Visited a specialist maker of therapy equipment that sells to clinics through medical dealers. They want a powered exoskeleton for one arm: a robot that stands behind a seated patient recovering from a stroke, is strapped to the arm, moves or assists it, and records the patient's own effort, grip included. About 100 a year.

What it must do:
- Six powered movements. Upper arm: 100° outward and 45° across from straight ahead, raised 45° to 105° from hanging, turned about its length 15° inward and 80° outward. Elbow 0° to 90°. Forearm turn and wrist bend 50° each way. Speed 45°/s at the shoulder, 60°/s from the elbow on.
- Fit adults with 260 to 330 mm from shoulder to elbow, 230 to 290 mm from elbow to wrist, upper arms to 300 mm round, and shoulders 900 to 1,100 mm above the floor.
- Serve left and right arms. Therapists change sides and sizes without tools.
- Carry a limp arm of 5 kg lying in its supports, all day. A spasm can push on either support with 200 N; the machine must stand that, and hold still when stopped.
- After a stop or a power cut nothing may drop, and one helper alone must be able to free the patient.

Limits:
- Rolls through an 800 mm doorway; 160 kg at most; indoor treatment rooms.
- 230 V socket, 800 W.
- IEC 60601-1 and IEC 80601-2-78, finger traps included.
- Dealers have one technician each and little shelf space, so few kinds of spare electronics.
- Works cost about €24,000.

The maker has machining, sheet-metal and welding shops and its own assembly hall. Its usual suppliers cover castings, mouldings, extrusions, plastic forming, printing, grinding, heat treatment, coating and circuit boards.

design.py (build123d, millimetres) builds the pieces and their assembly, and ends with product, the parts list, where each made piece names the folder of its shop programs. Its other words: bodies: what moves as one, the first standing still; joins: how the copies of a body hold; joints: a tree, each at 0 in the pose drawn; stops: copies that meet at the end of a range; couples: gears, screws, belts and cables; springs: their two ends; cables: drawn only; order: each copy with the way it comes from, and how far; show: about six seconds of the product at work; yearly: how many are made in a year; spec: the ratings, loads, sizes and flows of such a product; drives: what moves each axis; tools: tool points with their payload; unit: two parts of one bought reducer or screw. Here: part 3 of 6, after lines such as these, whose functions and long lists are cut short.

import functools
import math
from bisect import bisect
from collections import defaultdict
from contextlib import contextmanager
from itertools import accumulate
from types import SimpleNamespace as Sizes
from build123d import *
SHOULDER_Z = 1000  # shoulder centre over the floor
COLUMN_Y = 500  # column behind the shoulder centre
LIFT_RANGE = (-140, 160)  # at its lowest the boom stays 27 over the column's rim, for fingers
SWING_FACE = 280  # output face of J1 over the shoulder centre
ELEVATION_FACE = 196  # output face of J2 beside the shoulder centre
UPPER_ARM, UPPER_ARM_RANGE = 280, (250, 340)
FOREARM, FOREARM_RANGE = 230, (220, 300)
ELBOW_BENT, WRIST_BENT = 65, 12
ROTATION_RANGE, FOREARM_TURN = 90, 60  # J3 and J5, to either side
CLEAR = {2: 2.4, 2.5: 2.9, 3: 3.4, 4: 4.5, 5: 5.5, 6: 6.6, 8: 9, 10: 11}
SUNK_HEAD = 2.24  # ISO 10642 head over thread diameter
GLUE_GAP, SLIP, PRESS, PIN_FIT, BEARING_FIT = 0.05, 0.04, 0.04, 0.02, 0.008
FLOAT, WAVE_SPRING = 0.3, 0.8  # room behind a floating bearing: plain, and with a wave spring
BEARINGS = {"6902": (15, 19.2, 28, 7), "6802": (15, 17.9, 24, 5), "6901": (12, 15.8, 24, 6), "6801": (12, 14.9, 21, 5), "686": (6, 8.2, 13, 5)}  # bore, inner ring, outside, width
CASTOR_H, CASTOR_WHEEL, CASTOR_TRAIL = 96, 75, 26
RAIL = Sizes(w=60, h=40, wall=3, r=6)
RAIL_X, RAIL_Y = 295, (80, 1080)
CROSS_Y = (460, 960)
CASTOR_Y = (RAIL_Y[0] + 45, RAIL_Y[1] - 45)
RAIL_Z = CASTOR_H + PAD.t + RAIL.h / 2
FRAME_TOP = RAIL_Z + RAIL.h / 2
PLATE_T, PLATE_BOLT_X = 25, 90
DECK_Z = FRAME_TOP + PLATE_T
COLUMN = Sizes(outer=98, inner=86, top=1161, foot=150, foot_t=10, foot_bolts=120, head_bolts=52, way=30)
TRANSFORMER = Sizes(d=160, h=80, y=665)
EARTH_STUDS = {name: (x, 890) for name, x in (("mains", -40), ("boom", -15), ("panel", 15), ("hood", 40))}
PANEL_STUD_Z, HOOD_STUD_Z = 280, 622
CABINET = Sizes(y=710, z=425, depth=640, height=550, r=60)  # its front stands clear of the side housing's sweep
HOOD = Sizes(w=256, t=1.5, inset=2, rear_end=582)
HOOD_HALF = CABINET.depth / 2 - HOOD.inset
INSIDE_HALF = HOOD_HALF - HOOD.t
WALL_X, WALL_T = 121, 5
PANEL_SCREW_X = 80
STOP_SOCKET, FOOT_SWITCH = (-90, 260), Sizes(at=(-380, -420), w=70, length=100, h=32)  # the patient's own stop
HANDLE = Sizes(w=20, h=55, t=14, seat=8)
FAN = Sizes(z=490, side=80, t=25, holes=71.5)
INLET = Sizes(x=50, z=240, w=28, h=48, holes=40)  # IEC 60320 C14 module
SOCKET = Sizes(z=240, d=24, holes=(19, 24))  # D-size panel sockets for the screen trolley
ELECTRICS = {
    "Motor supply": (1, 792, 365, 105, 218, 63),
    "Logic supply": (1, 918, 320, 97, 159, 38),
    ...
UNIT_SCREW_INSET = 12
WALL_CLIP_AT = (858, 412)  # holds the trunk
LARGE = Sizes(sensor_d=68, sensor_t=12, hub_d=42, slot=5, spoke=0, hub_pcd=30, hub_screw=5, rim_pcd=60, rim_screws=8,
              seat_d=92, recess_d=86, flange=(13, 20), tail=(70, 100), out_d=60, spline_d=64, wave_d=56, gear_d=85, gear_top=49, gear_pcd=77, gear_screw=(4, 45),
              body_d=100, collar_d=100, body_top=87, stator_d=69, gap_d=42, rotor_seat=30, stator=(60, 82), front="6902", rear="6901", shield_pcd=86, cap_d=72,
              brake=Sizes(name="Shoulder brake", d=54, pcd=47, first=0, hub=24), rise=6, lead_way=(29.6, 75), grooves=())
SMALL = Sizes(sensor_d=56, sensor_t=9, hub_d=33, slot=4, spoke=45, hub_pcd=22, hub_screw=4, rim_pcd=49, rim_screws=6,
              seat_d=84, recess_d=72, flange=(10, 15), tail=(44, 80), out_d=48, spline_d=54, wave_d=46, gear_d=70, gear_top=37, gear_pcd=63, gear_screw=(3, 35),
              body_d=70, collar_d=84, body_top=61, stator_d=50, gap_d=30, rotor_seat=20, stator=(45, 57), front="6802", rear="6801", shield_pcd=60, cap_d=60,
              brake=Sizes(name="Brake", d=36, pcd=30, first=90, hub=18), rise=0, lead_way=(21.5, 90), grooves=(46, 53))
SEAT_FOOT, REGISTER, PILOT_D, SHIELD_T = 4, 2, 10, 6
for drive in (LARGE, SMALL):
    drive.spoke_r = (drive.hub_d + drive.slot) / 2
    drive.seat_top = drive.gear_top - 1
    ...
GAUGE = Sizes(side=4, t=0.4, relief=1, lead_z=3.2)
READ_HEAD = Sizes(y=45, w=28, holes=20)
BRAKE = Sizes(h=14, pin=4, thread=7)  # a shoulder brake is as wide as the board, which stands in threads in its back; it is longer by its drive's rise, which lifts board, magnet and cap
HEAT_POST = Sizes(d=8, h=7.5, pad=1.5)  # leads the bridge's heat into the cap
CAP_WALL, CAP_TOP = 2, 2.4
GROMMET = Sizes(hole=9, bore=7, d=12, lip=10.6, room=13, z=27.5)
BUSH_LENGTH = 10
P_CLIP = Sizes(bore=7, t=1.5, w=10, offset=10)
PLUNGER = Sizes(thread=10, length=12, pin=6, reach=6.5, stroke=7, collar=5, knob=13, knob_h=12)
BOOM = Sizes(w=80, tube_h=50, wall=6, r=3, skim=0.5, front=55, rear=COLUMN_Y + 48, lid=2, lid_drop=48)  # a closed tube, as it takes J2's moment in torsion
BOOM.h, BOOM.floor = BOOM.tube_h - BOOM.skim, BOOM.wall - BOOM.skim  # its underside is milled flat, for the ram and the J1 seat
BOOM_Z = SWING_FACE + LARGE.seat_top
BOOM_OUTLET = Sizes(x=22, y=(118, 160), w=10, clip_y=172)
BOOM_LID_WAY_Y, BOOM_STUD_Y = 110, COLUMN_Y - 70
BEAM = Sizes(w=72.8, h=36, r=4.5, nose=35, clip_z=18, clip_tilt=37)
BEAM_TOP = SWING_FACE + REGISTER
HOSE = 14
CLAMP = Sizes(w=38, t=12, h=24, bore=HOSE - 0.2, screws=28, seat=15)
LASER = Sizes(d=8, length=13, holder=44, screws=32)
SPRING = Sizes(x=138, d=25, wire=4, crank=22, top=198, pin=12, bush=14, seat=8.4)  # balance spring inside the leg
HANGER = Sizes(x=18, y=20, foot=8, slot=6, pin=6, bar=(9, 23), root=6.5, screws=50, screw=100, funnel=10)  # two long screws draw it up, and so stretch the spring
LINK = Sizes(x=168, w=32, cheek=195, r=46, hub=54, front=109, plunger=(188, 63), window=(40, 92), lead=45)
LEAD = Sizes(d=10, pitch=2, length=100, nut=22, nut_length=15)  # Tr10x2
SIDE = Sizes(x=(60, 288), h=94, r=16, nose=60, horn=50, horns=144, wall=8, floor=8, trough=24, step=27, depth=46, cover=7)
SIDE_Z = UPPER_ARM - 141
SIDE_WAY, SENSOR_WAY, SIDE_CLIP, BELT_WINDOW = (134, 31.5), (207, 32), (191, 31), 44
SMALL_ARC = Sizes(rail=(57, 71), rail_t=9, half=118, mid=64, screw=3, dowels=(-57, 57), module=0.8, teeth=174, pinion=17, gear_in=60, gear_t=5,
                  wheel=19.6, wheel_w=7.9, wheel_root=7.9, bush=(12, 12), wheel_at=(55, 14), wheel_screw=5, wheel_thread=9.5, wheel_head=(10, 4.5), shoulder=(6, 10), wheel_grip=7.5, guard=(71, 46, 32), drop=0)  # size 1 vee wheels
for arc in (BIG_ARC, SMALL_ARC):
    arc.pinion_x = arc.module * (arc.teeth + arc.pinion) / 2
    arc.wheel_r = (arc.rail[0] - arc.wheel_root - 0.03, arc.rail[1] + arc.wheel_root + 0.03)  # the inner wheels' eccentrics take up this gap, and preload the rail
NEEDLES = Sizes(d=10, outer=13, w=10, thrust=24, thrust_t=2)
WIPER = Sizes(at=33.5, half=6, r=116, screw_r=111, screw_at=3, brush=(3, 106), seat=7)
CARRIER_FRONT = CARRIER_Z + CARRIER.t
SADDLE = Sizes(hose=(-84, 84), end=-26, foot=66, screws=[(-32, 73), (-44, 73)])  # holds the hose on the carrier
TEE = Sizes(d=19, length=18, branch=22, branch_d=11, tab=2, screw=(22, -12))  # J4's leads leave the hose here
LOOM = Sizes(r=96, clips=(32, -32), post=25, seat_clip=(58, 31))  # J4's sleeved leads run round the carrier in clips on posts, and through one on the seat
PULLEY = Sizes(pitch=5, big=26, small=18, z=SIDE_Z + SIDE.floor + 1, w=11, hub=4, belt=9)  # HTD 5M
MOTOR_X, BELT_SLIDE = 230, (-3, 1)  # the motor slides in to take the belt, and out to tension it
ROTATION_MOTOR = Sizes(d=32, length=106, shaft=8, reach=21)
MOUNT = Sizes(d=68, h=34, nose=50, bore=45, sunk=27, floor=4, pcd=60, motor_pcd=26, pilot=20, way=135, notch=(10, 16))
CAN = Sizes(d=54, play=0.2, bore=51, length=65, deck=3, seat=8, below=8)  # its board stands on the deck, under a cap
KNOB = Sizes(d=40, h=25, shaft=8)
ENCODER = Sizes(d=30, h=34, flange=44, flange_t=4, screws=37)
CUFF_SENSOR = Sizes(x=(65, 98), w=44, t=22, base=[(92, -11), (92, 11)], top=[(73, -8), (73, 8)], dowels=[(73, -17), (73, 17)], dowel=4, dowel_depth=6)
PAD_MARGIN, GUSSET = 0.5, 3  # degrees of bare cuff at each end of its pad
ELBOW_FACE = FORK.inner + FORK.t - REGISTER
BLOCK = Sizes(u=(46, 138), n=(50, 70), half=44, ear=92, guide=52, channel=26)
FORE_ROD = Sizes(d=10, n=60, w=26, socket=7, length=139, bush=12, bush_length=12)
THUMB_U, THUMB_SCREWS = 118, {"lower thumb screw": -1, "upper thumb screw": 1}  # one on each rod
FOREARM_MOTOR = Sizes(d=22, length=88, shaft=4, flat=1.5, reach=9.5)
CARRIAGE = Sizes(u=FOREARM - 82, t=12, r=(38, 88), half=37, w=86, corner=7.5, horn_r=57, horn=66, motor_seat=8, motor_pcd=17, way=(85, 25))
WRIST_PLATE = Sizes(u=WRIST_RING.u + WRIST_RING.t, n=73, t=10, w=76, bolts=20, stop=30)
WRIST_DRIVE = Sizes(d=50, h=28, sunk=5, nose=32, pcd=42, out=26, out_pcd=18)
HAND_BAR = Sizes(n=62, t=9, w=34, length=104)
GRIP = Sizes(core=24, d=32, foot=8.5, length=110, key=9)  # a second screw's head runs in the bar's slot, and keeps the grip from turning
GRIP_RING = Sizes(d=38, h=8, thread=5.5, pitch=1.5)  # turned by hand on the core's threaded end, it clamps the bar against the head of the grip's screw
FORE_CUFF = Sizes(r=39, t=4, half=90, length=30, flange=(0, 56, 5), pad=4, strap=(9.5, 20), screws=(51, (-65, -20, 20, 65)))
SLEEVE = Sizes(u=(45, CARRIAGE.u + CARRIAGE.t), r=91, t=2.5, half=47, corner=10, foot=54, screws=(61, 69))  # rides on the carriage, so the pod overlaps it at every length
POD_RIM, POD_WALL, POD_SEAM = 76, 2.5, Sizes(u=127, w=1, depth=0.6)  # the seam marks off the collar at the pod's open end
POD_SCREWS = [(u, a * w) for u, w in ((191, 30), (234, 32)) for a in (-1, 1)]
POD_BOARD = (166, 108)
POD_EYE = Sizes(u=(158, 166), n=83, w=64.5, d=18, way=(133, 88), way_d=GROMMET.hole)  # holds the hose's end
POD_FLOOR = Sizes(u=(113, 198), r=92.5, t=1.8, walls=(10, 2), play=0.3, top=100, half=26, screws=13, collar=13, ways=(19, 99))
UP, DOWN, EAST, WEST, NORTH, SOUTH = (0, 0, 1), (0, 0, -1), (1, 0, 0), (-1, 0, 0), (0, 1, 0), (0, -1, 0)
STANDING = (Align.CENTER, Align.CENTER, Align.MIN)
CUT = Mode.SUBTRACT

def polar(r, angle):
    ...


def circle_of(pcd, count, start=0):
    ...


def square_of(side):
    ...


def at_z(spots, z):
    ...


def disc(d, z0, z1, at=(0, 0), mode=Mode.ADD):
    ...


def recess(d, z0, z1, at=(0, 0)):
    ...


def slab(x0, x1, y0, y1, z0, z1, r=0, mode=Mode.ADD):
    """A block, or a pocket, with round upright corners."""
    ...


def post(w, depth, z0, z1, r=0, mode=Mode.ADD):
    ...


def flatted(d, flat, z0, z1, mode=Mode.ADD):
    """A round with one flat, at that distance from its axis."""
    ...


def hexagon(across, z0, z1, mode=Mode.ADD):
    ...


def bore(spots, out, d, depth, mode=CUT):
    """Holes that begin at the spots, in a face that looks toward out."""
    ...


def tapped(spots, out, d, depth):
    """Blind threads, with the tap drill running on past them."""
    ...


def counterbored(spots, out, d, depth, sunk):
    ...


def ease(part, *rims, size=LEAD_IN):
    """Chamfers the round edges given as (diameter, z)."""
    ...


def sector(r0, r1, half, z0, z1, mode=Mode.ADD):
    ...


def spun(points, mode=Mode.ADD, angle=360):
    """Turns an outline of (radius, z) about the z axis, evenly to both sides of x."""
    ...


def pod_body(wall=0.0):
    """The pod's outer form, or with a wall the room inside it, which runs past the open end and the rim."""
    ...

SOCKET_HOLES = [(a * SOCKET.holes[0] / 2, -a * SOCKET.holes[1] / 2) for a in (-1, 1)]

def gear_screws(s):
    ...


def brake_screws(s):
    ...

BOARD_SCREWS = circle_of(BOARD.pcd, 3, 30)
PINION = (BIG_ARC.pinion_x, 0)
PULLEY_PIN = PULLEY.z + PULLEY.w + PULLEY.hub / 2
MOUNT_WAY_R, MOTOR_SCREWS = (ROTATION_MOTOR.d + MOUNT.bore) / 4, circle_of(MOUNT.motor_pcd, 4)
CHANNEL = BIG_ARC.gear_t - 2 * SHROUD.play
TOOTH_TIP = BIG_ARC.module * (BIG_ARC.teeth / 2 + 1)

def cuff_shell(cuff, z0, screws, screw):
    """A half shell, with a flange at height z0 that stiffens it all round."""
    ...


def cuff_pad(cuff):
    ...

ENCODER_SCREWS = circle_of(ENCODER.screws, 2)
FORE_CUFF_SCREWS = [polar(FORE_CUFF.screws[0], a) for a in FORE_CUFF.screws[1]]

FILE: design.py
def make_grip_core():
    with BuildPart() as part:
        disc(GRIP.core, 0, GRIP.length)
        disc(GRIP.d, GRIP.foot, GRIP.foot + 5)  # the end below it bears a thread M24 x 1.5 for the ring
        recess(GRIP.core - 6, 45, GRIP.length)
        ease(part, (GRIP.core, GRIP.length), (GRIP.core, 0), (GRIP.d, GRIP.foot))
        tapped([(0, 0, 0)], DOWN, 6, 14)
        tapped([(-GRIP.key, 0, 0)], DOWN, 3, 10)
    return part.part


def make_forearm_cuff():
    outside, t = FORE_CUFF.r + FORE_CUFF.t, FORE_CUFF.flange[2]
    with BuildPart() as part:
        cuff_shell(FORE_CUFF, 0, FORE_CUFF_SCREWS, 3)
        spun([(outside - 1, t - 1), (outside + GUSSET, t - 1), (outside + GUSSET, t), (outside - 1, t + GUSSET + 1)], angle=130)
    return part.part


def make_forearm_pad():
    return cuff_pad(FORE_CUFF)


def make_sleeve():
    s, slide, boss = SLEEVE, FOREARM - FOREARM_RANGE[0], SLEEVE.half - CARRIAGE.w / 2
    with BuildPart() as part:
        for inset, mode in ((0, Mode.ADD), (s.t, CUT)):
            with BuildSketch(Plane.XY.offset(s.u[0])) as section:
                Circle(s.r - inset)
                with Locations((s.foot - inset, 0)):
                    Rectangle(s.r, 2 * (s.half - inset), align=(Align.MIN, Align.CENTER), mode=Mode.INTERSECT)
                fillet(section.vertices().filter_by(lambda v: v.X > s.foot + 1 and abs(v.Y) > 1), s.corner - inset)
            extrude(amount=s.u[1] - s.u[0], mode=mode)
        slab(0, BLOCK.n[1] + 0.5, -s.r, s.r, s.u[0], BLOCK.ear + slide + 8, mode=CUT)  # the block's ears pass here, and the thumb screws here
        slab(0, FORE_ROD.n + 3.5, -s.r, s.r, s.u[0], THUMB_U + slide + 3.5, mode=CUT)
        for a in (-1, 1):
            slab(s.screws[0] - 4, s.screws[1] + 3, *sorted((a * CARRIAGE.w / 2, a * (s.half - 1))), CARRIAGE.u + 0.5, s.u[1])
            bore([(n, a * s.half, CARRIAGE.u + CARRIAGE.t / 2) for n in s.screws], (0, a, 0), CLEAR[3], boss)
    return part.part


POD_BOARD_SCREWS = [(POD_BOARD[0] - y, -x) for x, y in BOARD_SCREWS]
FLOOR_SCREWS = [(POD_FLOOR.u[0] + POD_FLOOR.walls[0] / 2, a * POD_FLOOR.screws) for a in (-1, 1)]
FLOOR_SEAT, POD_BOSS = POD_FLOOR.top + 2, 9
FLOOR_WAYS = [(POD_FLOOR.u[1], a * POD_FLOOR.ways[0], POD_FLOOR.ways[1]) for a in (-1, 1)]


def make_pod():
    """x is u and z is n; the bosses take heat-set inserts."""
    plate_top, board_z, f = WRIST_PLATE.n + WRIST_PLATE.t, POD_BOARD[1], POD_FLOOR
    with BuildPart() as inside:
        bore(at_z(POD_SCREWS, plate_top), DOWN, POD_BOSS, 45, Mode.ADD)
        bore(at_z(POD_BOARD_SCREWS, board_z), DOWN, 7.5, 20, Mode.ADD)
        slab(f.u[0], f.u[0] + f.walls[0], -f.half, f.half, f.top, f.top + 25)
        add(pod_body(POD_WALL / 2), mode=Mode.INTERSECT)
    with BuildPart() as seam:
        slab(POD_SEAM.u, POD_SEAM.u + POD_SEAM.w, -POD_EYE.w, POD_EYE.w, POD_RIM, 2 * POD_RIM)
        add(pod_body(POD_SEAM.depth), mode=CUT)
    with BuildPart() as part:
        add(pod_body())
        add(seam.part, mode=CUT)
        add(pod_body(POD_WALL), mode=CUT)
        add(inside.part)
        eye = (POD_EYE.u[1], -POD_EYE.w, POD_EYE.n)
        bore([eye], EAST, POD_EYE.d, POD_EYE.u[1] - POD_EYE.u[0], Mode.ADD)
        bore([eye], EAST, HOSE, POD_EYE.u[1] - POD_EYE.u[0])
        bore([(POD_EYE.way[0], -POD_EYE.w, POD_EYE.way[1])], SOUTH, POD_EYE.way_d, 16)
        bore(at_z(POD_SCREWS, plate_top), DOWN, 4, 7)
        bore(at_z(POD_BOARD_SCREWS, board_z), DOWN, 4, 6)
        bore(at_z(FLOOR_SCREWS, f.top), DOWN, 2.6, 20)
        bore(at_z(FLOOR_SCREWS, FLOOR_SEAT), DOWN, 5, 20)
    return part.part


def make_pod_floor():
    """Shuts the board in, and follows the sleeve at 1.5 from rim to rim; x is u and z is n. Its front stands on the wrist plate, round the pod's bosses."""
    f, (u0, u1), bosses = POD_FLOOR, POD_FLOOR.u, at_z(POD_SCREWS[:2], WRIST_PLATE.n + WRIST_PLATE.t)
    with BuildPart() as room:
        slab(u0 + f.walls[0], u1 - f.walls[1], -POD_EYE.w, POD_EYE.w, 0, 2 * POD_RIM)
        bore([(u1, 0, 0)], EAST, 2 * (f.r + f.t), u1)
    with BuildPart() as part:
        slab(u0, u1, -POD_EYE.w, POD_EYE.w, POD_RIM, 2 * POD_RIM)
        add(pod_body(POD_WALL + f.play), mode=Mode.INTERSECT)
        bore([(u1, 0, 0)], EAST, 2 * f.r, u1)
        bore(bosses, DOWN, f.collar, 10, Mode.ADD)
        add(room.part, mode=CUT)
        slab(u0, u0 + f.walls[0], -f.half - f.play, f.half + f.play, f.top, 2 * POD_RIM, mode=CUT)
        bore(bosses, DOWN, POD_BOSS + 2 * f.play, 45)
        bore(at_z(FLOOR_SCREWS, f.top), UP, 1.7, 6)
        bore(FLOOR_WAYS, EAST, GROMMET.hole, f.walls[1])
    return part.part


# ================================================================ standard parts
def make_cap_screw(d, length):
    head = {2: 3.8, 3: 5.5, 4: 7, 5: 8.5, 6: 10, 8: 13}[d]
    with BuildPart() as part:
        disc(head, 0, d)
        ease(part, (head, d), size=d / 10)
        disc(d, -length, 0)
        hexagon({2: 1.5, 3: 2.5, 4: 3, 5: 4, 6: 5, 8: 6}[d], 0.45 * d, d, CUT)
    return part.part


def make_button_screw(d, length):
    r, h = {3: 5.7, 4: 7.6, 5: 9.5, 6: 10.5, 8: 14, 10: 17.5}[d] / 2, 0.55 * d
    with BuildPart() as part:
        spun([(0, -length), (d / 2, -length), (d / 2, 0), (r, 0), (r, 0.15 * h), (0.88 * r, 0.42 * h), (0.45 * r, h), (0, h)])
        hexagon(0.6 * d, 0.35 * h, h, CUT)
    return part.part


def make_sunk_screw(d, length):
    r = SUNK_HEAD * d / 2
    with BuildPart() as part:
        spun([(0, -length), (d / 2, -length), (d / 2, d / 2 - r), (r, 0), (0, 0)])
        hexagon(0.63 * d, -0.42 * d, 0, CUT)
    return part.part


def make_set_screw(d, length):
    with BuildPart() as part:
        disc(d, -length, 0)
        ease(part, (d, -length), size=0.12 * d)
        hexagon(d / 2, -0.55 * d, 0, CUT)
    return part.part


def make_tapping_screw(d, length):
    with BuildPart() as part:
        spun([(0, -length), (0.2, -length), (d / 2, 0.8 * d - length), (d / 2, 0), (0.95 * d, 0), (0.95 * d, 0.48 * d), (0.63 * d, 0.83 * d), (0, 0.83 * d)])
        post(d, 0.5, 0.4 * d, d, mode=CUT)
        post(0.5, d, 0.4 * d, d, mode=CUT)
    return part.part


def make_dowel(d, length):
    with BuildPart() as part:
        disc(d, 0, length)
        ease(part, (d, 0), (d, length), size=d / 10)
    return part.part


def make_clinch_stud(d, length):
    with BuildPart() as part:
        disc(d, 0, length)
        ease(part, (d, length))
    return part.part


def make_ring(bore_d, d, h):
    with BuildPart() as part:
        disc(d, 0, h)
        recess(bore_d, 0, h)
    return part.part


def raceway(d, width, play, mode):
    """Where the balls run in the inner ring's groove; drawn as a square band."""
    r, low, high = d / 2, width / 2 - 1 + play, width / 2 + 1 - play
    spun([(r - 0.4 + play, low), (r + 0.5, low), (r + 0.5, high), (r - 0.4 + play, high)], mode)


def make_inner_ring(size):
    bore_d, inner, _, width = BEARINGS[size]
    with BuildPart() as part:
        disc(inner, 0, width)
        recess(bore_d, 0, width)
        raceway(inner, width, 0, CUT)
    return part.part


def make_outer_ring(size):
    """With the balls and seals, which stand back from its faces."""
    _, inner, outer, width = BEARINGS[size]
    with BuildPart() as part:
        disc(outer, 0, width)
        recess(inner + 0.05, 0, width)
        raceway(inner, width, 0.02, Mode.ADD)
        for z in (0, width - 0.3):
            recess(outer - (outer - inner) * 0.45, z, z + 0.3)
    return part.part


def make_nut(d):
    across, h = {3: (5.5, 2.4), 5: (8, 4.7), 6: (10, 5.2)}[d]
    with BuildPart() as part:
        hexagon(across, 0, h)
        recess(d, 0, h)
    return part.part


def make_insert():
    with BuildPart() as part:
        disc(4, -5, 0)
        recess(3, -5, 0)
    return part.part


def make_magnet():
    with BuildPart() as part:
        disc(6, 0, 3)
        ease(part, (6, 0), (6, 3), size=0.15)
    return part.part


def spacer_threads(d, length):
    return 2 * d if d < 5 else 8, min(2.4 * d, length - 1)


def make_spacer(d, length):
    stud, depth = spacer_threads(d, length)
    with BuildPart() as part:
        hexagon({3: 5, 4: 7, 5: 8}[d], 0, length)
        disc(d, -stud, 0)
        recess(d, length - depth, length)
    return part.part


# ================================================================ bought units
def make_castor_fork():
    top = CASTOR_H
    with BuildPart() as part:
        disc(12, top, top + 15)
        hexagon(22, top - 6, top)
        disc(52, top - 20, top - 6)
        for y in (-17, 14):
            with BuildSketch(Plane.XZ.offset(-y - 3)):
                Polygon((-19, top - 14), (CASTOR_TRAIL - 8, CASTOR_WHEEL / 2 - 9), (CASTOR_TRAIL + 12, CASTOR_WHEEL / 2 - 9), (22, top - 14), align=None)
            extrude(amount=3)
        bore([(CASTOR_TRAIL, 19, CASTOR_WHEEL / 2)], NORTH, 8, 38, Mode.ADD)
        slab(15, 78, -13, 13, top - 19, top - 15, 5)  # brake pedal
    return part.part


def make_castor_wheel():
    with BuildPart() as part:
        disc(CASTOR_WHEEL, -12.5, 12.5)
        fillet(part.edges().filter_by(GeomType.CIRCLE), 6)
        disc(16, -13.9, 13.9)
        recess(8.1, -14, 14)
    return part.part


def make_tube_plug():
    with BuildPart() as part:
        post(RAIL.w, RAIL.h, 0, 4, RAIL.r)
        post(RAIL.w - 2 * RAIL.wall, RAIL.h - 2 * RAIL.wall, -12, 0, RAIL.r - RAIL.wall)
        post(RAIL.w - 10, RAIL.h - 10, -12, 0, 2, CUT)
    return part.part


COLUMN_RIM, COLUMN_STOP, COLUMN_GLIDE = COLUMN.top - 6, COLUMN.top - 26, 800
COLUMN_HEAD = SHOULDER_Z + BOOM_Z
COLUMN_WAY_Z = 290


def make_column_tube():
    with BuildPart() as part:
        post(COLUMN.foot, COLUMN.foot, DECK_Z, DECK_Z + COLUMN.foot_t, 10)
        post(COLUMN.outer, COLUMN.outer, DECK_Z, COLUMN_RIM, 10)
        post(COLUMN.inner + 4, COLUMN.inner + 4, COLUMN_GLIDE + LIFT_RANGE[0], COLUMN_RIM, 8, CUT)
        post(COLUMN.inner - 4, COLUMN.inner - 4, DECK_Z + COLUMN.foot_t, COLUMN_RIM, 6, CUT)
        bore(at_z(square_of(COLUMN.foot_bolts), DECK_Z), DOWN, CLEAR[8], COLUMN.foot_t)
        bore([(0, COLUMN.outer / 2, COLUMN_WAY_Z)], NORTH, COLUMN.way, 10)
    return part.part


def make_column_rim():
    with BuildPart() as part:
        post(COLUMN.outer + 1, COLUMN.outer + 1, COLUMN_RIM, COLUMN.top, 10)
        post(COLUMN.inner + 4.04, COLUMN.inner + 4.04, COLUMN_STOP, COLUMN_RIM, 8)
        post(COLUMN.inner + 0.2, COLUMN.inner + 0.2, COLUMN_STOP, COLUMN.top, 6, CUT)
    return part.part

def make_column_ram():
    with BuildPart() as part:
        post(COLUMN.inner, COLUMN.inner, COLUMN_GLIDE, COLUMN_HEAD, 6)
        post(COLUMN.inner + 3.8, COLUMN.inner + 3.8, COLUMN_GLIDE, COLUMN_STOP - LIFT_RANGE[1], 8)
        post(COLUMN.inner - 8, COLUMN.inner - 8, COLUMN_GLIDE, COLUMN_HEAD - 18, 4, CUT)
        bore(at_z(square_of(COLUMN.head_bolts), COLUMN_HEAD), UP, 8, 18)
        recess(COLUMN.way, COLUMN_GLIDE, COLUMN_HEAD)
    return part.part


def make_transformer():
    with BuildPart() as part:
        disc(TRANSFORMER.d, 0, TRANSFORMER.h)
        recess(45, 15, TRANSFORMER.h)
        fillet(part.edges().group_by(Axis.Z)[-1], 16)
        recess(CLEAR[8], 0, 15)
    return part.part


def make_wall_unit(name):
    """A housing that stands on z = 0, with a step for its terminals along the top."""
    *_, w, h, depth = ELECTRICS[name]
    with BuildPart() as part:
        post(w, h, 0, depth, 2)
        slab(-w / 2, w / 2, h / 2 - 14, h / 2, depth - 14, depth, mode=CUT)
        count = min(int(w / 10), 8)
        bore([(9 * (k - (count - 1) / 2), h / 2 - 7, depth - 14) for k in range(count)], UP, 5, 3)
        for k in range(int(h / 16) - 2):
            slab(-w / 3, w / 3, 12 * k - h / 2 + 12, 12 * k - h / 2 + 15, depth - 1.5, depth, mode=CUT)
        bore([(0, a * (h / 2 - UNIT_SCREW_INSET), 0) for a in (-1, 1)], DOWN, 4, 9)
    return part.part


def make_fan():
    with BuildPart() as part:
        post(FAN.side, FAN.side, 0, FAN.t, 4)
        recess(FAN.side - 4, 0, FAN.t)
        disc(32, 0, FAN.t - 2)
        post(FAN.side - 2, 4, 0, 3)
        post(4, FAN.side - 2, 0, 3)
        with Locations((0, 0, 13)), PolarLocations(25, 7):
            Box(22, 18, 1.2, rotation=(40, 0, 0))
        bore(at_z(square_of(FAN.holes), 0), DOWN, 4, FAN.t)
    return part.part


def make_mains_inlet():
    with BuildPart() as part:
        post(INLET.holes + 10, INLET.h + 8, 0, 3, 4)
        post(INLET.w, INLET.h, -55, 0, 2)
        slab(-12, 12, -21, -4, -14, 3, 3, CUT)
        bore([(-7, -14, 0), (0, -10, 0), (7, -14, 0)], UP, 3, 14, Mode.ADD)
        slab(-9, 9, 9, 21, 3, 7, 1)  # rocker
        bore(at_z(circle_of(INLET.holes, 2), 3), UP, CLEAR[3], 3)
    return part.part


def make_panel_socket(w, h):
    with BuildPart() as part:
        post(26, 31, 0, 2, 3)
        disc(SOCKET.d - 0.4, -28, 0)
        post(w, h, -8, 2, 1, CUT)
        bore(at_z(SOCKET_HOLES, 2), UP, 3.2, 2)
    return part.part


def make_push_button(head):
    with BuildPart() as part:
        disc(head, 14, 24)
        fillet(part.edges().group_by(Axis.Z)[-1], 6)
        disc(20, 8, 14)
        disc(29, 0, 8)
        disc(22, -14, 0)
        post(16, 13, -42, -14, 1)
    return part.part


def make_lift_switch():
    with BuildPart() as part:
        disc(29, 0, 10)
        post(7, 27, 10, 24, 3)
        disc(22, -14, 0)
        post(16, 13, -42, -14, 1)
    return part.part


def make_release_switch():
    """Its handle lies below the rim of a collar, so that nothing that leans on it turns it."""
    with BuildPart() as part:
        disc(46, 0, 26)
        recess(41, 8, 26)
        post(7, 27, 8, 22, 3)
        disc(22, -14, 0)
        post(16, 13, -42, -14, 1)
    return part.part


def make_stop_socket():
    """With its plug, as one piece."""
    with BuildPart() as part:
        disc(28, 0, 5)
        disc(19, 5, 32)
        ease(part, (19, 32), size=4)
        disc(22, -14, 0)
        disc(14, -24, -14)
    return part.part


def make_foot_switch():
    """Its pedal's stroke is left out."""
    f = FOOT_SWITCH
    with BuildPart() as part:
        with BuildSketch(Plane.YZ):
            Polygon((-f.length / 2, 0), (f.length / 2, 0), (f.length / 2, f.h), (-f.length / 2, f.h / 2), align=None)
        extrude(amount=f.w / 2, both=True)
        fillet(part.edges().filter_by(Axis.Z), 10)
    return part.part


def make_push_handle():
    h, span = HANDLE, 2 * PANEL_SCREW_X + HANDLE.w
    with BuildPart() as part:
        with BuildSketch(Plane.XZ) as outline:
            Rectangle(span, h.h, align=(Align.CENTER, Align.MIN))
            Rectangle(span - 2 * h.w, h.h - h.t, align=(Align.CENTER, Align.MIN), mode=CUT)
            fillet(outline.vertices().filter_by(lambda v: v.Y > 1), h.t)
        extrude(amount=h.w / 2, both=True)
        counterbored([(a * PANEL_SCREW_X, 0, h.h) for a in (-1, 1)], UP, 5, h.h, h.h - h.seat)
    return part.part


def make_button_nut():
    with BuildPart() as part:
        hexagon(27, 0, 6)
        recess(22, 0, 6)
    return part.part


def make_reducer_housing(s):
    """Circular spline and outer race of the crossed-roller bearing."""
    with BuildPart() as part:
        disc(s.gear_d - 0.02, s.flange[1], s.gear_top)
        recess(s.spline_d, s.flange[1], s.gear_top)
        recess(s.spline_d + 3, s.flange[1] + 3, s.flange[1] + 10)
        ease(part, (s.gear_d - 0.02, s.flange[1]))
        bore(at_z(gear_screws(s), s.gear_top), UP, CLEAR[s.gear_screw[0]], s.gear_top)
    return part.part


def make_reducer_output(s):
    """Output flange, inner race and flexspline."""
    with BuildPart() as part:
        disc(PILOT_D - 0.02, s.sensor_t - 3, s.sensor_t)
        disc(s.out_d, s.sensor_t, s.flange[1])
        disc(s.spline_d - 0.1, s.flange[1], s.wave[0] + 9)
        disc(s.spline_d + 2.9, s.flange[1] + 3.05, s.flange[1] + 9.95)
        recess(s.wave_d + 0.1, s.wave[0] - 1, s.gear_top)
        bore(at_z(circle_of(s.hub_pcd, 6), s.sensor_t), DOWN, s.hub_screw, s.sensor_t - 1.5)
    return part.part


def make_wave_generator(s):
    with BuildPart() as part:
        disc(s.wave_d, s.wave[0], s.wave[0] + 9)
        disc(20, *s.wave)
        recess(12, *s.wave)
        bore([(10, 0, s.wave_pin)], EAST, 3, 20)
    return part.part


def make_stator(s):
    """A slotted stack with an end winding on top."""
    z0, z1 = s.stator
    with BuildPart() as part:
        disc(s.stator_d, z0, z1 - 3)
        disc(s.stator_d - 3, z1 - 3, z1)
        recess(s.gap_d, z0, z1)
        with Locations((0, 0, z0)), PolarLocations(s.gap_d / 2, 12):
            Box(6, 1.5, z1 - z0, align=STANDING, mode=CUT)
    return part.part


def make_rotor(s):
    with BuildPart() as part:
        disc(s.gap_d - 1, s.stator[0] + 1, s.stator[1] - 1)
        recess(s.rotor_seat, *s.stator)
    return part.part


def make_brake(s):
    with BuildPart() as part:
        disc(s.brake.d, 0, BRAKE.h + s.rise)
        recess(s.brake.hub + 0.2, 0, 7.5)
        recess(10, 0, BRAKE.h + s.rise)
        bore(at_z(brake_screws(s), BRAKE.h + s.rise), UP, CLEAR[3], BRAKE.h + s.rise)
        if s is LARGE:
            bore(at_z(BOARD_SCREWS, BRAKE.h + s.rise), UP, 3, BRAKE.thread)
    return part.part


def make_brake_hub(s):
    with BuildPart() as part:
        disc(s.brake.hub, 1, 7)
        recess(8, 1, 7)
        bore([(s.brake.hub / 2, 0, BRAKE.pin)], EAST, 2, s.brake.hub)
    return part.part


def make_encoder_ring():
    return make_ring(LARGE.sensor_d + GLUE_GAP, LARGE.sensor_d + 7, 4)


def make_read_head():
    top = LARGE.flange[0]
    with BuildPart() as part:
        slab(-READ_HEAD.w / 2, READ_HEAD.w / 2, READ_HEAD.y - 7, READ_HEAD.y + 9, SEAT_FOOT + 0.5, top, 2)
        counterbored([(a * READ_HEAD.holes / 2, READ_HEAD.y + 4, SEAT_FOOT + 0.5) for a in (-1, 1)], DOWN, 3, top, 3.5)
    return part.part


def make_shaft_encoder():
    with BuildPart() as part:
        disc(ENCODER.flange, 0, ENCODER.flange_t)
        disc(ENCODER.d, 0, ENCODER.h)
        ease(part, (ENCODER.d, ENCODER.h), size=1)
        recess(10, 0, 3)
        bore(at_z(ENCODER_SCREWS, 0), DOWN, CLEAR[3], ENCODER.flange_t)
    return part.part


def make_grommet(g=GROMMET, wall=CAP_WALL):
    with BuildPart() as part:
        spun([(g.bore / 2, 1.5), (g.d / 2, 1.5), (g.d / 2, 0), (g.hole / 2, 0), (g.hole / 2, -wall), (g.lip / 2, -wall), (g.hole / 2 - 0.3, -wall - 1.5), (g.bore / 2, -wall - 1.5)])
    return part.part


def make_cord_grip():
    with BuildPart() as part:
        add(make_grommet())
        spun([(GROMMET.bore / 2, 1.5), (GROMMET.d / 2, 1.5), (GROMMET.d / 2 - 1, 7), (GROMMET.bore / 2, 7)])
    return part.part


def make_cable_bush(size=GROMMET, length=BUSH_LENGTH):
    with BuildPart() as part:
        disc(size.hole + 0.5, -length, 0)
        disc(size.d, 0, 1.5)
        recess(size.bore, -length, 1.5)
    return part.part


def make_cable_clip():
    """Its screw lies on z, and the cable runs along y."""
    c = P_CLIP
    loop = [(c.offset, c.w / 2, c.t + c.bore / 2)]
    with BuildPart() as part:
        slab(-c.w / 2, c.offset - 2, -c.w / 2, c.w / 2, 0, c.t)
        bore(loop, NORTH, c.bore + 2 * c.t, c.w, Mode.ADD)
        bore(loop, NORTH, c.bore, c.w)
        recess(CLEAR[4], 0, c.t)
    return part.part


def make_wave_spring(s):
    """As fitted, with its waves left out."""
    outer = BEARINGS[s.rear][2]
    return make_ring(outer - 3.6, outer - 0.3, WAVE_SPRING)


def make_cable_elbow():
    with BuildPart() as part:
        disc(12, -8, 0)
        hexagon(15, 0, 3)
        disc(12, 3, 10)
        bore([(-10, 0, 10)], WEST, 13, 28, Mode.ADD)
        bore([(18, 0, 10)], EAST, 7.5, 21)
        bore([(18, 0, 10)], EAST, 7.5, 6, Mode.ADD)  # its seal
        bore([(18, 0, 10)], EAST, 3, 6)
        recess(7.5, -8, 12)
    return part.part


def make_hose_tee():
    """Closes round the hose, and its branch round a sleeved loom; its two halves are drawn as one."""
    with BuildPart() as part:
        with BuildSketch():
            SlotCenterPoint(Vector(TEE.screw) / 2, TEE.screw, 10)
        extrude(amount=TEE.tab)
        disc(TEE.d, 0, TEE.length)
        bore([(TEE.branch, 0, TEE.length / 2)], EAST, TEE.branch_d, TEE.branch, Mode.ADD)
        recess(HOSE, 0, TEE.length)
        bore([(TEE.branch, 0, TEE.length / 2)], EAST, P_CLIP.bore, TEE.branch)
        recess(CLEAR[4], 0, TEE.tab, TEE.screw)
    return part.part


def make_plunger_body():
    p = PLUNGER
    with BuildPart() as part:
        disc(p.thread, -p.length, 0)
        hexagon(12, 0, p.collar)
        recess(p.pin + 0.05, -p.length, p.collar)
        recess(p.pin + 2, 3 - p.length, 6 - p.length + p.stroke)
    return part.part


def make_plunger_pin():
    """As it stands when out; the spring behind its collar is left out."""
    p, top = PLUNGER, PLUNGER.collar + PLUNGER.knob_h
    with BuildPart() as part:
        disc(p.pin, -p.length - p.reach, top)
        disc(p.pin + 1.9, 3 - p.length, 6 - p.length)
        disc(p.knob - 4, p.collar + 0.2, top)
        disc(p.knob, top - 5, top)
        ease(part, (p.pin, -p.length - p.reach), (p.knob, top))
    return part.part


def make_strain_gauge():
    with BuildPart() as part:
        post(GAUGE.side, GAUGE.side, 0, GAUGE.t, 1)
    return part.part


def make_gap_pad():
    with BuildPart() as part:
        disc(HEAT_POST.d, -HEAT_POST.pad, 0)
    return part.part


def make_shoulder_screw(arc):
    d, head = arc.shoulder[0], arc.wheel_head
    with BuildPart() as part:
        disc(head[0], 0, head[1])
        ease(part, head, size=0.4)
        disc(d - 0.02, -arc.shoulder[1], 0)
        disc(arc.wheel_screw, -arc.shoulder[1] - arc.wheel_thread, 0)
        hexagon(d / 2, head[1] / 2, head[1], CUT)
    return part.part


def make_earth_lug():
    with BuildPart() as part:
        disc(10, 0, 1)
        slab(0, 18, -2.5, 2.5, 0, 1)
        bore([(18, 0, 2.5)], EAST, 5, 8, Mode.ADD)
        recess(5.3, 0, 1)
    return part.part


def make_laser():
    with BuildPart() as part:
        disc(LASER.d, 0, LASER.length)
        recess(4, LASER.length - 1, LASER.length)
    return part.part


SPRING_FOOT, SPRING_HEAD = Vector(SPRING.x, -SPRING.crank, 0), Vector(SPRING.x, 0, SPRING.top)


def make_balance_spring():
    """From the crank pin at the origin up to the hanger's pin, with a closed eye at each end; its coils are drawn as a tube."""
    length, mean = (SPRING_HEAD - SPRING_FOOT).length, (SPRING.d - SPRING.wire) / 2
    eye = mean - SPRING.wire / 2
    low, high = eye - SPRING.bush / 2, length - eye + HANGER.pin / 2
    with BuildPart() as part:
        disc(SPRING.d, low + mean + 2, high - mean - 2)
        recess(SPRING.d - 2 * SPRING.wire, 0, length)
        for z, way in ((low, 1), (high, -1)):
            with Locations(Plane((0, 0, z), z_dir=EAST)):
                Torus(mean, SPRING.wire / 2)
            bore([(0, 0, z + way * mean)], (0, -0.9, -0.45 * way), SPRING.wire - 0.4, mean + 1, Mode.ADD)
    return part.part


def make_lead_screw():
    """z runs from the back of the side housing."""
    with BuildPart() as part:
        disc(LEAD.d - 0.05, -LEAD.length, SIDE.floor + 1)
        disc(15, SIDE.floor + 1.05, SIDE.depth - 1.05)
        disc(LEAD.d - 0.05, 0, SIDE.floor + 2)
        disc(KNOB.shaft - 0.05, 0, SIDE.depth + SIDE.cover + 14)
        bore([(10, 0, SIDE.depth + SIDE.cover + 7)], EAST, 3, 20)
    return part.part


def make_lead_nut():
    return make_ring(LEAD.d, LEAD.nut - GLUE_GAP, LEAD.nut_length)


def make_flanged_bush(d, length):
    with BuildPart() as part:
        disc(d + 2, -length, 0)
        disc(d + 7, 0, 1)
        recess(d, -length, 1)
    return part.part


def make_star_knob():
    with BuildPart() as part:
        with BuildSketch(Plane.XY.offset(KNOB.h - 13)) as star:
            Circle(KNOB.d / 2)
            with PolarLocations(KNOB.d / 2 + 4.5, 7):
                Circle(7, mode=CUT)
            fillet(star.vertices(), 2)
        extrude(amount=13)
        chamfer(part.faces().sort_by(Axis.Z)[-1].edges(), 1.5)
        disc(18, 0, KNOB.h - 13)
        recess(KNOB.shaft, 0, 13)
        bore([(10, 0, 6)], EAST, 3, 20)
    return part.part


def pulley_radius(count):
    return count * PULLEY.pitch / (2 * math.pi) - 0.57


def make_pulley(count):
    with BuildPart() as part:
        disc(2 * pulley_radius(count), 0, PULLEY.w)
        bore(at_z(circle_of(2 * pulley_radius(count) - 1, count), 0), DOWN, 3.2, PULLEY.w)
        flange = PULLEY.w - 0.8 if count == PULLEY.small else 0  # one flange each, on opposite sides of the belt
        disc(2 * pulley_radius(count) + 5, flange, flange + 0.8)
        disc(16, PULLEY.w, PULLEY.w + PULLEY.hub)
        recess(8, 0, PULLEY.w + PULLEY.hub)
        bore([(10, 0, PULLEY_PIN - PULLEY.z)], EAST, 2.5, 20)
    return part.part


def make_belt():
    """Its back; the teeth are left out."""
    span = MOTOR_X - PINION[0]
    big, small = pulley_radius(PULLEY.big), pulley_radius(PULLEY.small)
    touch = math.degrees(math.acos((big - small) / span))
    with BuildPart() as part:
        with BuildSketch():
            for back, mode in ((1.5, Mode.ADD), (0, CUT)):
                with BuildLine():
                    a = CenterArc((0, 0), big + back, touch, 360 - 2 * touch)
                    b = CenterArc((span, 0), small + back, -touch, 2 * touch)
                    Line(a @ 1, b @ 0)
                    Line(b @ 1, a @ 0)
                make_face(mode=mode)
        extrude(amount=PULLEY.belt)
    return part.part


ROTATION_MOTOR_Z = SIDE_Z + SIDE.depth + SIDE.cover - MOUNT.sunk + MOUNT.floor


def gearmotor_case(m, spots, screw):
    """Its face lies on z = 0, and its body behind."""
    disc(m.d, -m.length, 0)
    for z in (0.35, 0.78):  # gearhead, motor and encoder meet here
        spun([(m.d / 2 - 0.4, -z * m.length), (m.d, -z * m.length), (m.d, -z * m.length - 0.8), (m.d / 2 - 0.4, -z * m.length - 0.8)], CUT)
    bore(at_z(spots, 0), UP, screw, 2 * screw + 1)


def make_rotation_gearmotor():
    with BuildPart() as part:
        gearmotor_case(ROTATION_MOTOR, MOTOR_SCREWS, 3)
        disc(MOUNT.pilot - 0.02, 0, 2)
        recess(ROTATION_MOTOR.shaft + 0.05, -16, 2)
    return part.part


def make_rotation_gearmotor_shaft():
    m = ROTATION_MOTOR
    with BuildPart() as part:
        disc(m.shaft, -16, m.reach)
        bore([(10, 0, ROTATION_MOTOR_Z - PULLEY_PIN)], EAST, 2.5, 20)
    return part.part


def make_forearm_gearmotor():
    with BuildPart() as part:
        gearmotor_case(FOREARM_MOTOR, circle_of(CARRIAGE.motor_pcd, 3, 60), 2)
        recess(FOREARM_MOTOR.shaft + 0.05, -12, 0)
    return part.part


def make_forearm_gearmotor_shaft():
    with BuildPart() as part:
        disc(FOREARM_MOTOR.shaft, -12, 0.3)
        flatted(FOREARM_MOTOR.shaft, FOREARM_MOTOR.flat, 0, FOREARM_MOTOR.reach)
    return part.part


def wheel_levels(arc):
    """The two faces of a wheel's rim and the middle of its vee, over the housing's step or the carriage's face."""
    mid = 1 + arc.gear_t + arc.rail_t / 2
    return mid - arc.wheel_w / 2, mid, mid + arc.wheel_w / 2


def wheel_socket(arc):
    return arc.shoulder[1] - arc.wheel_grip + 0.5


def make_guide_wheel(arc, eccentric=0):
    """A vee wheel on its tapped bush, drawn as one piece, simplified. A spanner turns an eccentric bush by its flats."""
    low, mid, high = wheel_levels(arc)
    r, vee = arc.wheel / 2, arc.wheel / 2 - arc.wheel_root
    with BuildPart() as part:
        spun([(0, low), (r, low), (r, mid - vee), (arc.wheel_root, mid), (r, mid + vee), (r, high), (0, high)])
        hexagon(arc.bush[0] - 1, 0, low) if eccentric else disc(arc.bush[1], 0, low)
        recess(arc.shoulder[0], 0, wheel_socket(arc), (0, eccentric))
        recess(arc.wheel_screw, 0, high, (0, eccentric))
    return part.part


def make_needle_cage():
    """Needles and cage are drawn as one ring."""
    return make_ring(NEEDLES.d, NEEDLES.outer - PIN_FIT, NEEDLES.w - 0.4)


def make_thrust_cage():
    """Needles and cage are drawn as one ring."""
    with BuildPart() as part:
        disc(NEEDLES.thrust - 0.2, 0, NEEDLES.thrust_t)
        recess(NEEDLES.d + 0.1, 0, NEEDLES.thrust_t)
        ease(part, (NEEDLES.d + 0.1, 0), (NEEDLES.d + 0.1, NEEDLES.thrust_t))
    return part.part


def make_window_cap():
    r, floor = BELT_WINDOW / 2, SIDE.floor
    with BuildPart() as part:
        spun([(0, 0), (0, 1.5), (r + 2, 1.5), (r + 2, 0), (r, 0), (r, -floor), (r + 0.4, -floor), (r - 0.3, -floor - 1), (r - 1.2, -floor - 1), (r - 1.2, 0)])
    return part.part


def make_cuff_sensor():
    s = CUFF_SENSOR
    with BuildPart() as part:
        slab(*s.x, -s.w / 2, s.w / 2, 0, s.t, 3)
        counterbored(at_z(s.base, s.t), UP, 4, s.t, s.t - 8)
        bore(at_z(s.top, s.t), UP, 5, 12)
        for z, out in ((0, DOWN), (s.t, UP)):
            bore(at_z(s.dowels, z), out, s.dowel + PIN_FIT, s.dowel_depth + 1)
    return part.part


def make_strap(cuff):
    """Closed, without its hook-and-loop overlap."""
    return make_ring(2 * (cuff.r + cuff.t), 2 * (cuff.r + cuff.t) + 2.4, cuff.strap[1])


THUMB_LENGTH = SLEEVE.half + 1.5 - FORE_ROD.w - FORE_ROD.d / 2


def make_thumb_screw():
    with BuildPart() as part:
        disc(15, 0, 7)
        bore(at_z(circle_of(16, 12), 0), DOWN, 2.2, 7)
        disc(5, -THUMB_LENGTH, 0)
    return part.part


def make_scale_strip():
    with BuildPart() as part:
        sector(SMALL_ARC.gear_in - 0.8, SMALL_ARC.gear_in, FOREARM_TURN + 8, 0, SMALL_ARC.gear_t - 0.5)
    return part.part


def make_gear_brush():
    """Its bristles are drawn solid and as worn in."""
    with BuildPart() as part:
        sector(TOOTH_TIP + 0.1, WIPER.brush[1], WIPER.brush[0], 0, CHANNEL)
    return part.part


def make_scale_head():
    with BuildPart() as part:
        post(9, 12, 0, 5.5, 1)
        counterbored([(0, 0, 5.5)], UP, 3, 5.5, 3)
    return part.part


WRIST_OUT = HAND_BAR.n + HAND_BAR.t - 1 - (WRIST_PLATE.n + WRIST_PLATE.t - WRIST_DRIVE.sunk)


def make_wrist_actuator():
    d = WRIST_DRIVE
    with BuildPart() as part:
        disc(d.d, 0, d.h)
        ease(part, (d.d, d.h), size=2)
        disc(d.nose, -4, 0)
        recess(d.out + 0.1, -4, 8)
        bore(at_z(circle_of(d.pcd, 4, 45), 0), DOWN, 3, 7)
    return part.part


def make_wrist_actuator_flange():
    d = WRIST_DRIVE
    with BuildPart() as part:
        disc(d.out, WRIST_OUT, 8)
        bore(at_z(circle_of(d.out_pcd, 4, 45), WRIST_OUT), DOWN, 3, 8)
    return part.part


def make_grip_sleeve():
    with BuildPart() as part:
        disc(GRIP.d, GRIP.foot + 5, GRIP.length + 4)
        fillet(part.edges().group_by(Axis.Z)[-1], 5)
        recess(GRIP.core, GRIP.foot + 5, GRIP.length)
    return part.part


def make_grip_ring():
    """Its thread ends short of the run-out of the core's."""
    ring = GRIP_RING
    with BuildPart() as part:
        disc(ring.d, 0, ring.h)
        ease(part, (ring.d, 0), (ring.d, ring.h))
        bore(at_z(circle_of(ring.d + 1, 16), ring.h), UP, 3, ring.h)
        recess(GRIP.core, 0, ring.h)
        recess(GRIP.core + 1, ring.thread, ring.h)
    return part.part


# ================================================================ where each copy sits, in the order of assembly
WORLD = Location()
SHOULDER = Pos(0, 0, SHOULDER_Z)
SWING_DRIVE = SHOULDER * Pos(0, 0, SWING_FACE)
ELEVATION_DRIVE = SHOULDER * Plane((ELEVATION_FACE, 0, 0), NORTH, EAST).location
ELEVATION_OUTPUT = ELEVATION_DRIVE * Rot(0, 0, LINK.lead)
ELEVATION_HEAD = ELEVATION_DRIVE * Rot(0, 0, -90)
ARM = SHOULDER * Rot(90, 0, 0)
HOUSING = ARM * Pos(0, 0, SIDE_Z)
ELBOW = SHOULDER * Pos(0, -UPPER_ARM, 0)
FORE = ELBOW * Rot(0, 0, 270 - ELBOW_BENT)
ELBOW_DRIVE = ELBOW * Pos(0, 0, -ELBOW_FACE) * Rot(0, 180, 0)
ELBOW_OUTPUT = FORE * Pos(0, 0, -ELBOW_FACE) * Rot(0, 180, 0)
ALONG = FORE * Plane((0, 0, 0), NORTH, EAST).location
ACROSS = FORE * Plane((0, 0, 0), EAST, NORTH).location
WRIST = ACROSS * Pos(FOREARM, 0, 0)
HAND = WRIST * Rot(0, 0, WRIST_BENT)
MOTOR_MOUNT = HOUSING * Pos(MOTOR_X, 0, SIDE.depth + SIDE.cover)
MOTOR_CAN = MOTOR_MOUNT * Pos(0, 0, MOUNT.h - CAN.seat) * Rot(0, 0, MOUNT.way - 90)
CAN_BOARD = MOTOR_CAN * Pos(0, 0, CAN.length + CAN.below)
HOUSING_CLIP = HOUSING * Pos(*SIDE_CLIP, SIDE.step) * Rot(0, 0, -90)
SADDLE_CLAMP = ARM * Pos(*SADDLE.hose, CARRIER_FRONT + CLAMP.t / 2)
HOSE_TEE = SADDLE_CLAMP * Pos(0, 0, CLAMP.t / 2)
LOOM_CLIPS = [ARM * Pos(0, 0, CARRIER_FRONT + LOOM.post) * Rot(0, 0, a) * Pos(LOOM.r - P_CLIP.offset, 0, 0) for a in LOOM.clips]
SEAT_CLIP = ELBOW_DRIVE * Plane((-SMALL.tail[0] / 2, *LOOM.seat_clip), SOUTH, WEST).location
POD_BOARD_AT = ACROSS * Plane((POD_BOARD[0], 0, POD_BOARD[1]), SOUTH, DOWN).location
REAR = Plane((0, CABINET.y + INSIDE_HALF, 0), WEST, NORTH).location
FRONT_SOCKET = Plane((STOP_SOCKET[0], CABINET.y - HOOD_HALF, STOP_SOCKET[1]), EAST, SOUTH).location
PANEL_STUD = Plane((0, CABINET.y + INSIDE_HALF, PANEL_STUD_Z), DOWN, SOUTH).location
HOOD_STUD = Plane((0, CABINET.y + INSIDE_HALF, HOOD_STUD_Z), EAST, SOUTH).location
WALL_CLIP = Plane((-WALL_X, *WALL_CLIP_AT), UP, EAST).location
BOOM_STUD = SHOULDER * Pos(0, BOOM_STUD_Y, BOOM_Z + BOOM.floor) * Rot(0, 0, 90)
BOOM_CLIP = SHOULDER * Plane((BOOM_OUTLET.x - P_CLIP.offset, BOOM_OUTLET.clip_y, BOOM_Z), EAST, DOWN).location
NOSE_CLIP = SHOULDER * Plane((-BEAM.nose, 0, BEAM_TOP - BEAM.h + BEAM.clip_z), (0, *polar(1, -BEAM.clip_tilt)), WEST).location

places, bodies, joins, order = defaultdict(list), defaultdict(list), [], []
open_steps = [order]


def point(frame, *spot):
    return [round(v, 4) for v in (frame * Pos(*spot)).position]


def heading(frame, way):
    return [round(v, 6) for v in (frame * Pos(*way)).position - frame.position]


def facing(spot, out):
    return Plane(spot, z_dir=out).location


def copy(piece, body, place, to=None, by=None):
    """Enters one copy, with what it is joined to."""
    places[piece].append(place)
    name = f"{piece}-{len(places[piece])}"
    bodies[body].append(name)
    if to:
        joins.append([name, to, by])
    return name


def step(names, frame, way, travel, **more):
    open_steps[-1].append({"put": names, **({"from": heading(frame, way), "travel": travel} if way else {}), **more})


def put(piece, body, place, way=None, travel=60, to=None, by=None, **more):
    """One copy in a step of its own; it comes from the side way of its own axes."""
    name = copy(piece, body, place, to, by)
    step([name], place, way, travel, **more)
    return name


def put_in(piece, body, frame, spots, out, travel=None, to=None, by=None):
    """Screws and the like, into a face that looks toward out."""
    names = [copy(piece, body, frame * facing(spot, out), to, by) for spot in spots]
    step(names, frame, out, travel or 45)
    return names


@contextmanager
def group(name, frame=None, way=None, travel=0, **more):
    open_steps.append([])
    yield
    steps = open_steps.pop()
    open_steps[-1].append({"group": name, "steps": steps})
    step(["@" + name], frame, way, travel, **more)


def bearing(size, place, way, seat, fixed, turning):
    """Presses a bearing into its seat, and gives its inner ring."""
    rings = [copy(f"Bearing {size} outer ring", fixed, place, seat, "press"), copy(f"Bearing {size} inner ring", turning, place)]
    step(rings, place, way, 50)
    return rings[1]


def floating_bearing(size, place, shaft, fixed, turning):
    """Presses a bearing on its shaft; its seat slips over it later."""
    step([copy(f"Bearing {size} outer ring", fixed, place), copy(f"Bearing {size} inner ring", turning, place, shaft, "press")], place, UP, 50)


def earth(body, place, sheet=None):
    """An earth point, masked from paint: a screw in a thread, or a nut on a stud that is clinched in a sheet."""
    if sheet:
        put("Clinch stud M5x10", body, place * Pos(0, 0, -HOOD.t), DOWN, 20, sheet, "press")
    put("Toothed washer", body, place, UP, 20)
    put("Earth lug", body, place * Pos(0, 0, 1), UP, 20)
    put_in("Nut M5" if sheet else "Button screw M5x10", body, place, [(0, 0, 2)], UP, 20)


def cable_clip(body, place):
    put("Cable clip", body, place, UP, 20)
    put_in("Button screw M4x10", body, place, [(0, 0, P_CLIP.t)], UP, 25)


def cross_pin(d, length, body, frame, z, shaft):
    put(f"Roll pin {d}x{length}", body, frame * facing((-length / 2, 0, z), EAST), UP, length + 8, shaft, "press")


def build_base():
    with group("chassis"):
        side = [put("Side rail", "base", Pos(-RAIL_X, sum(RAIL_Y) / 2, RAIL_Z) * Rot(90, 0, 0))]
        cross = [put("Cross rail", "base", Plane((0, y, RAIL_Z), NORTH, EAST).location, UP, 60, side[0], "weld") for y in CROSS_Y]
        side.append(put("Side rail", "base", Pos(RAIL_X, sum(RAIL_Y) / 2, RAIL_Z) * Rot(90, 0, 0), EAST, 60, cross[0], "weld"))
        joins.append([side[1], cross[1], "weld"])
        corners = [(rail, a * RAIL_X, y) for rail, a in zip(side, (-1, 1)) for y in CASTOR_Y]
        for rail, x, y in corners:
            put("Castor pad", "base", Pos(x, y, CASTOR_H), DOWN, 30, rail, "weld")
        for rail, x, y in corners:
            end = y == CASTOR_Y[1]
            put("Tube plug", "base", Pos(x, RAIL_Y[end], RAIL_Z) * Rot(-90 if end else 90, 0, 0), UP, 30, rail, "press")
            castor = Pos(x, y, 0) * Rot(0, 0, 90 if end else -90)
            step([copy("Castor fork", "base", castor), copy("Castor wheel", "base", castor * facing((CASTOR_TRAIL, 0, CASTOR_WHEEL / 2), NORTH))], WORLD, DOWN, 40)
        put("Base plate", "base", Pos(0, CABINET.y, FRAME_TOP), UP)
        put_in("Cap screw M8x20", "base", WORLD, [(a * PLATE_BOLT_X, y, FRAME_TOP - RAIL.wall) for a in (-1, 1) for y in CROSS_Y], DOWN, 70)
    column = Pos(0, COLUMN_Y, 0)
    step([copy("Column tube", "base", column), copy("Column rim", "base", column, "Column tube-1", "press"), copy("Column ram", "boom", column)], WORLD, UP, 60)
    put_in("Cap screw M8x30", "base", column, at_z(square_of(COLUMN.foot_bolts), DECK_Z + COLUMN.foot_t), UP)
    for spot in EARTH_STUDS.values():
        earth("base", Pos(*spot, DECK_Z) * Rot(0, 0, 90))
    put("Isolating transformer", "base", Pos(0, TRANSFORMER.y, DECK_Z), UP)
    put_in("Cap screw M8x30", "base", WORLD, [(0, TRANSFORMER.y, DECK_Z + 15)], UP, 110)


def wall_unit(name):
    side, y, z, *_ = ELECTRICS[name]
    return Plane((side * WALL_X, y, z), (0, -side, 0), (-side, 0, 0)).location


def push_button(piece, place, sheet, nut_path=None):
    put(piece, "base", place, UP)
    put("Button nut", "base", place * Pos(0, 0, -sheet - 6), **({"path": nut_path} if nut_path else {"way": DOWN, "travel": 45}))
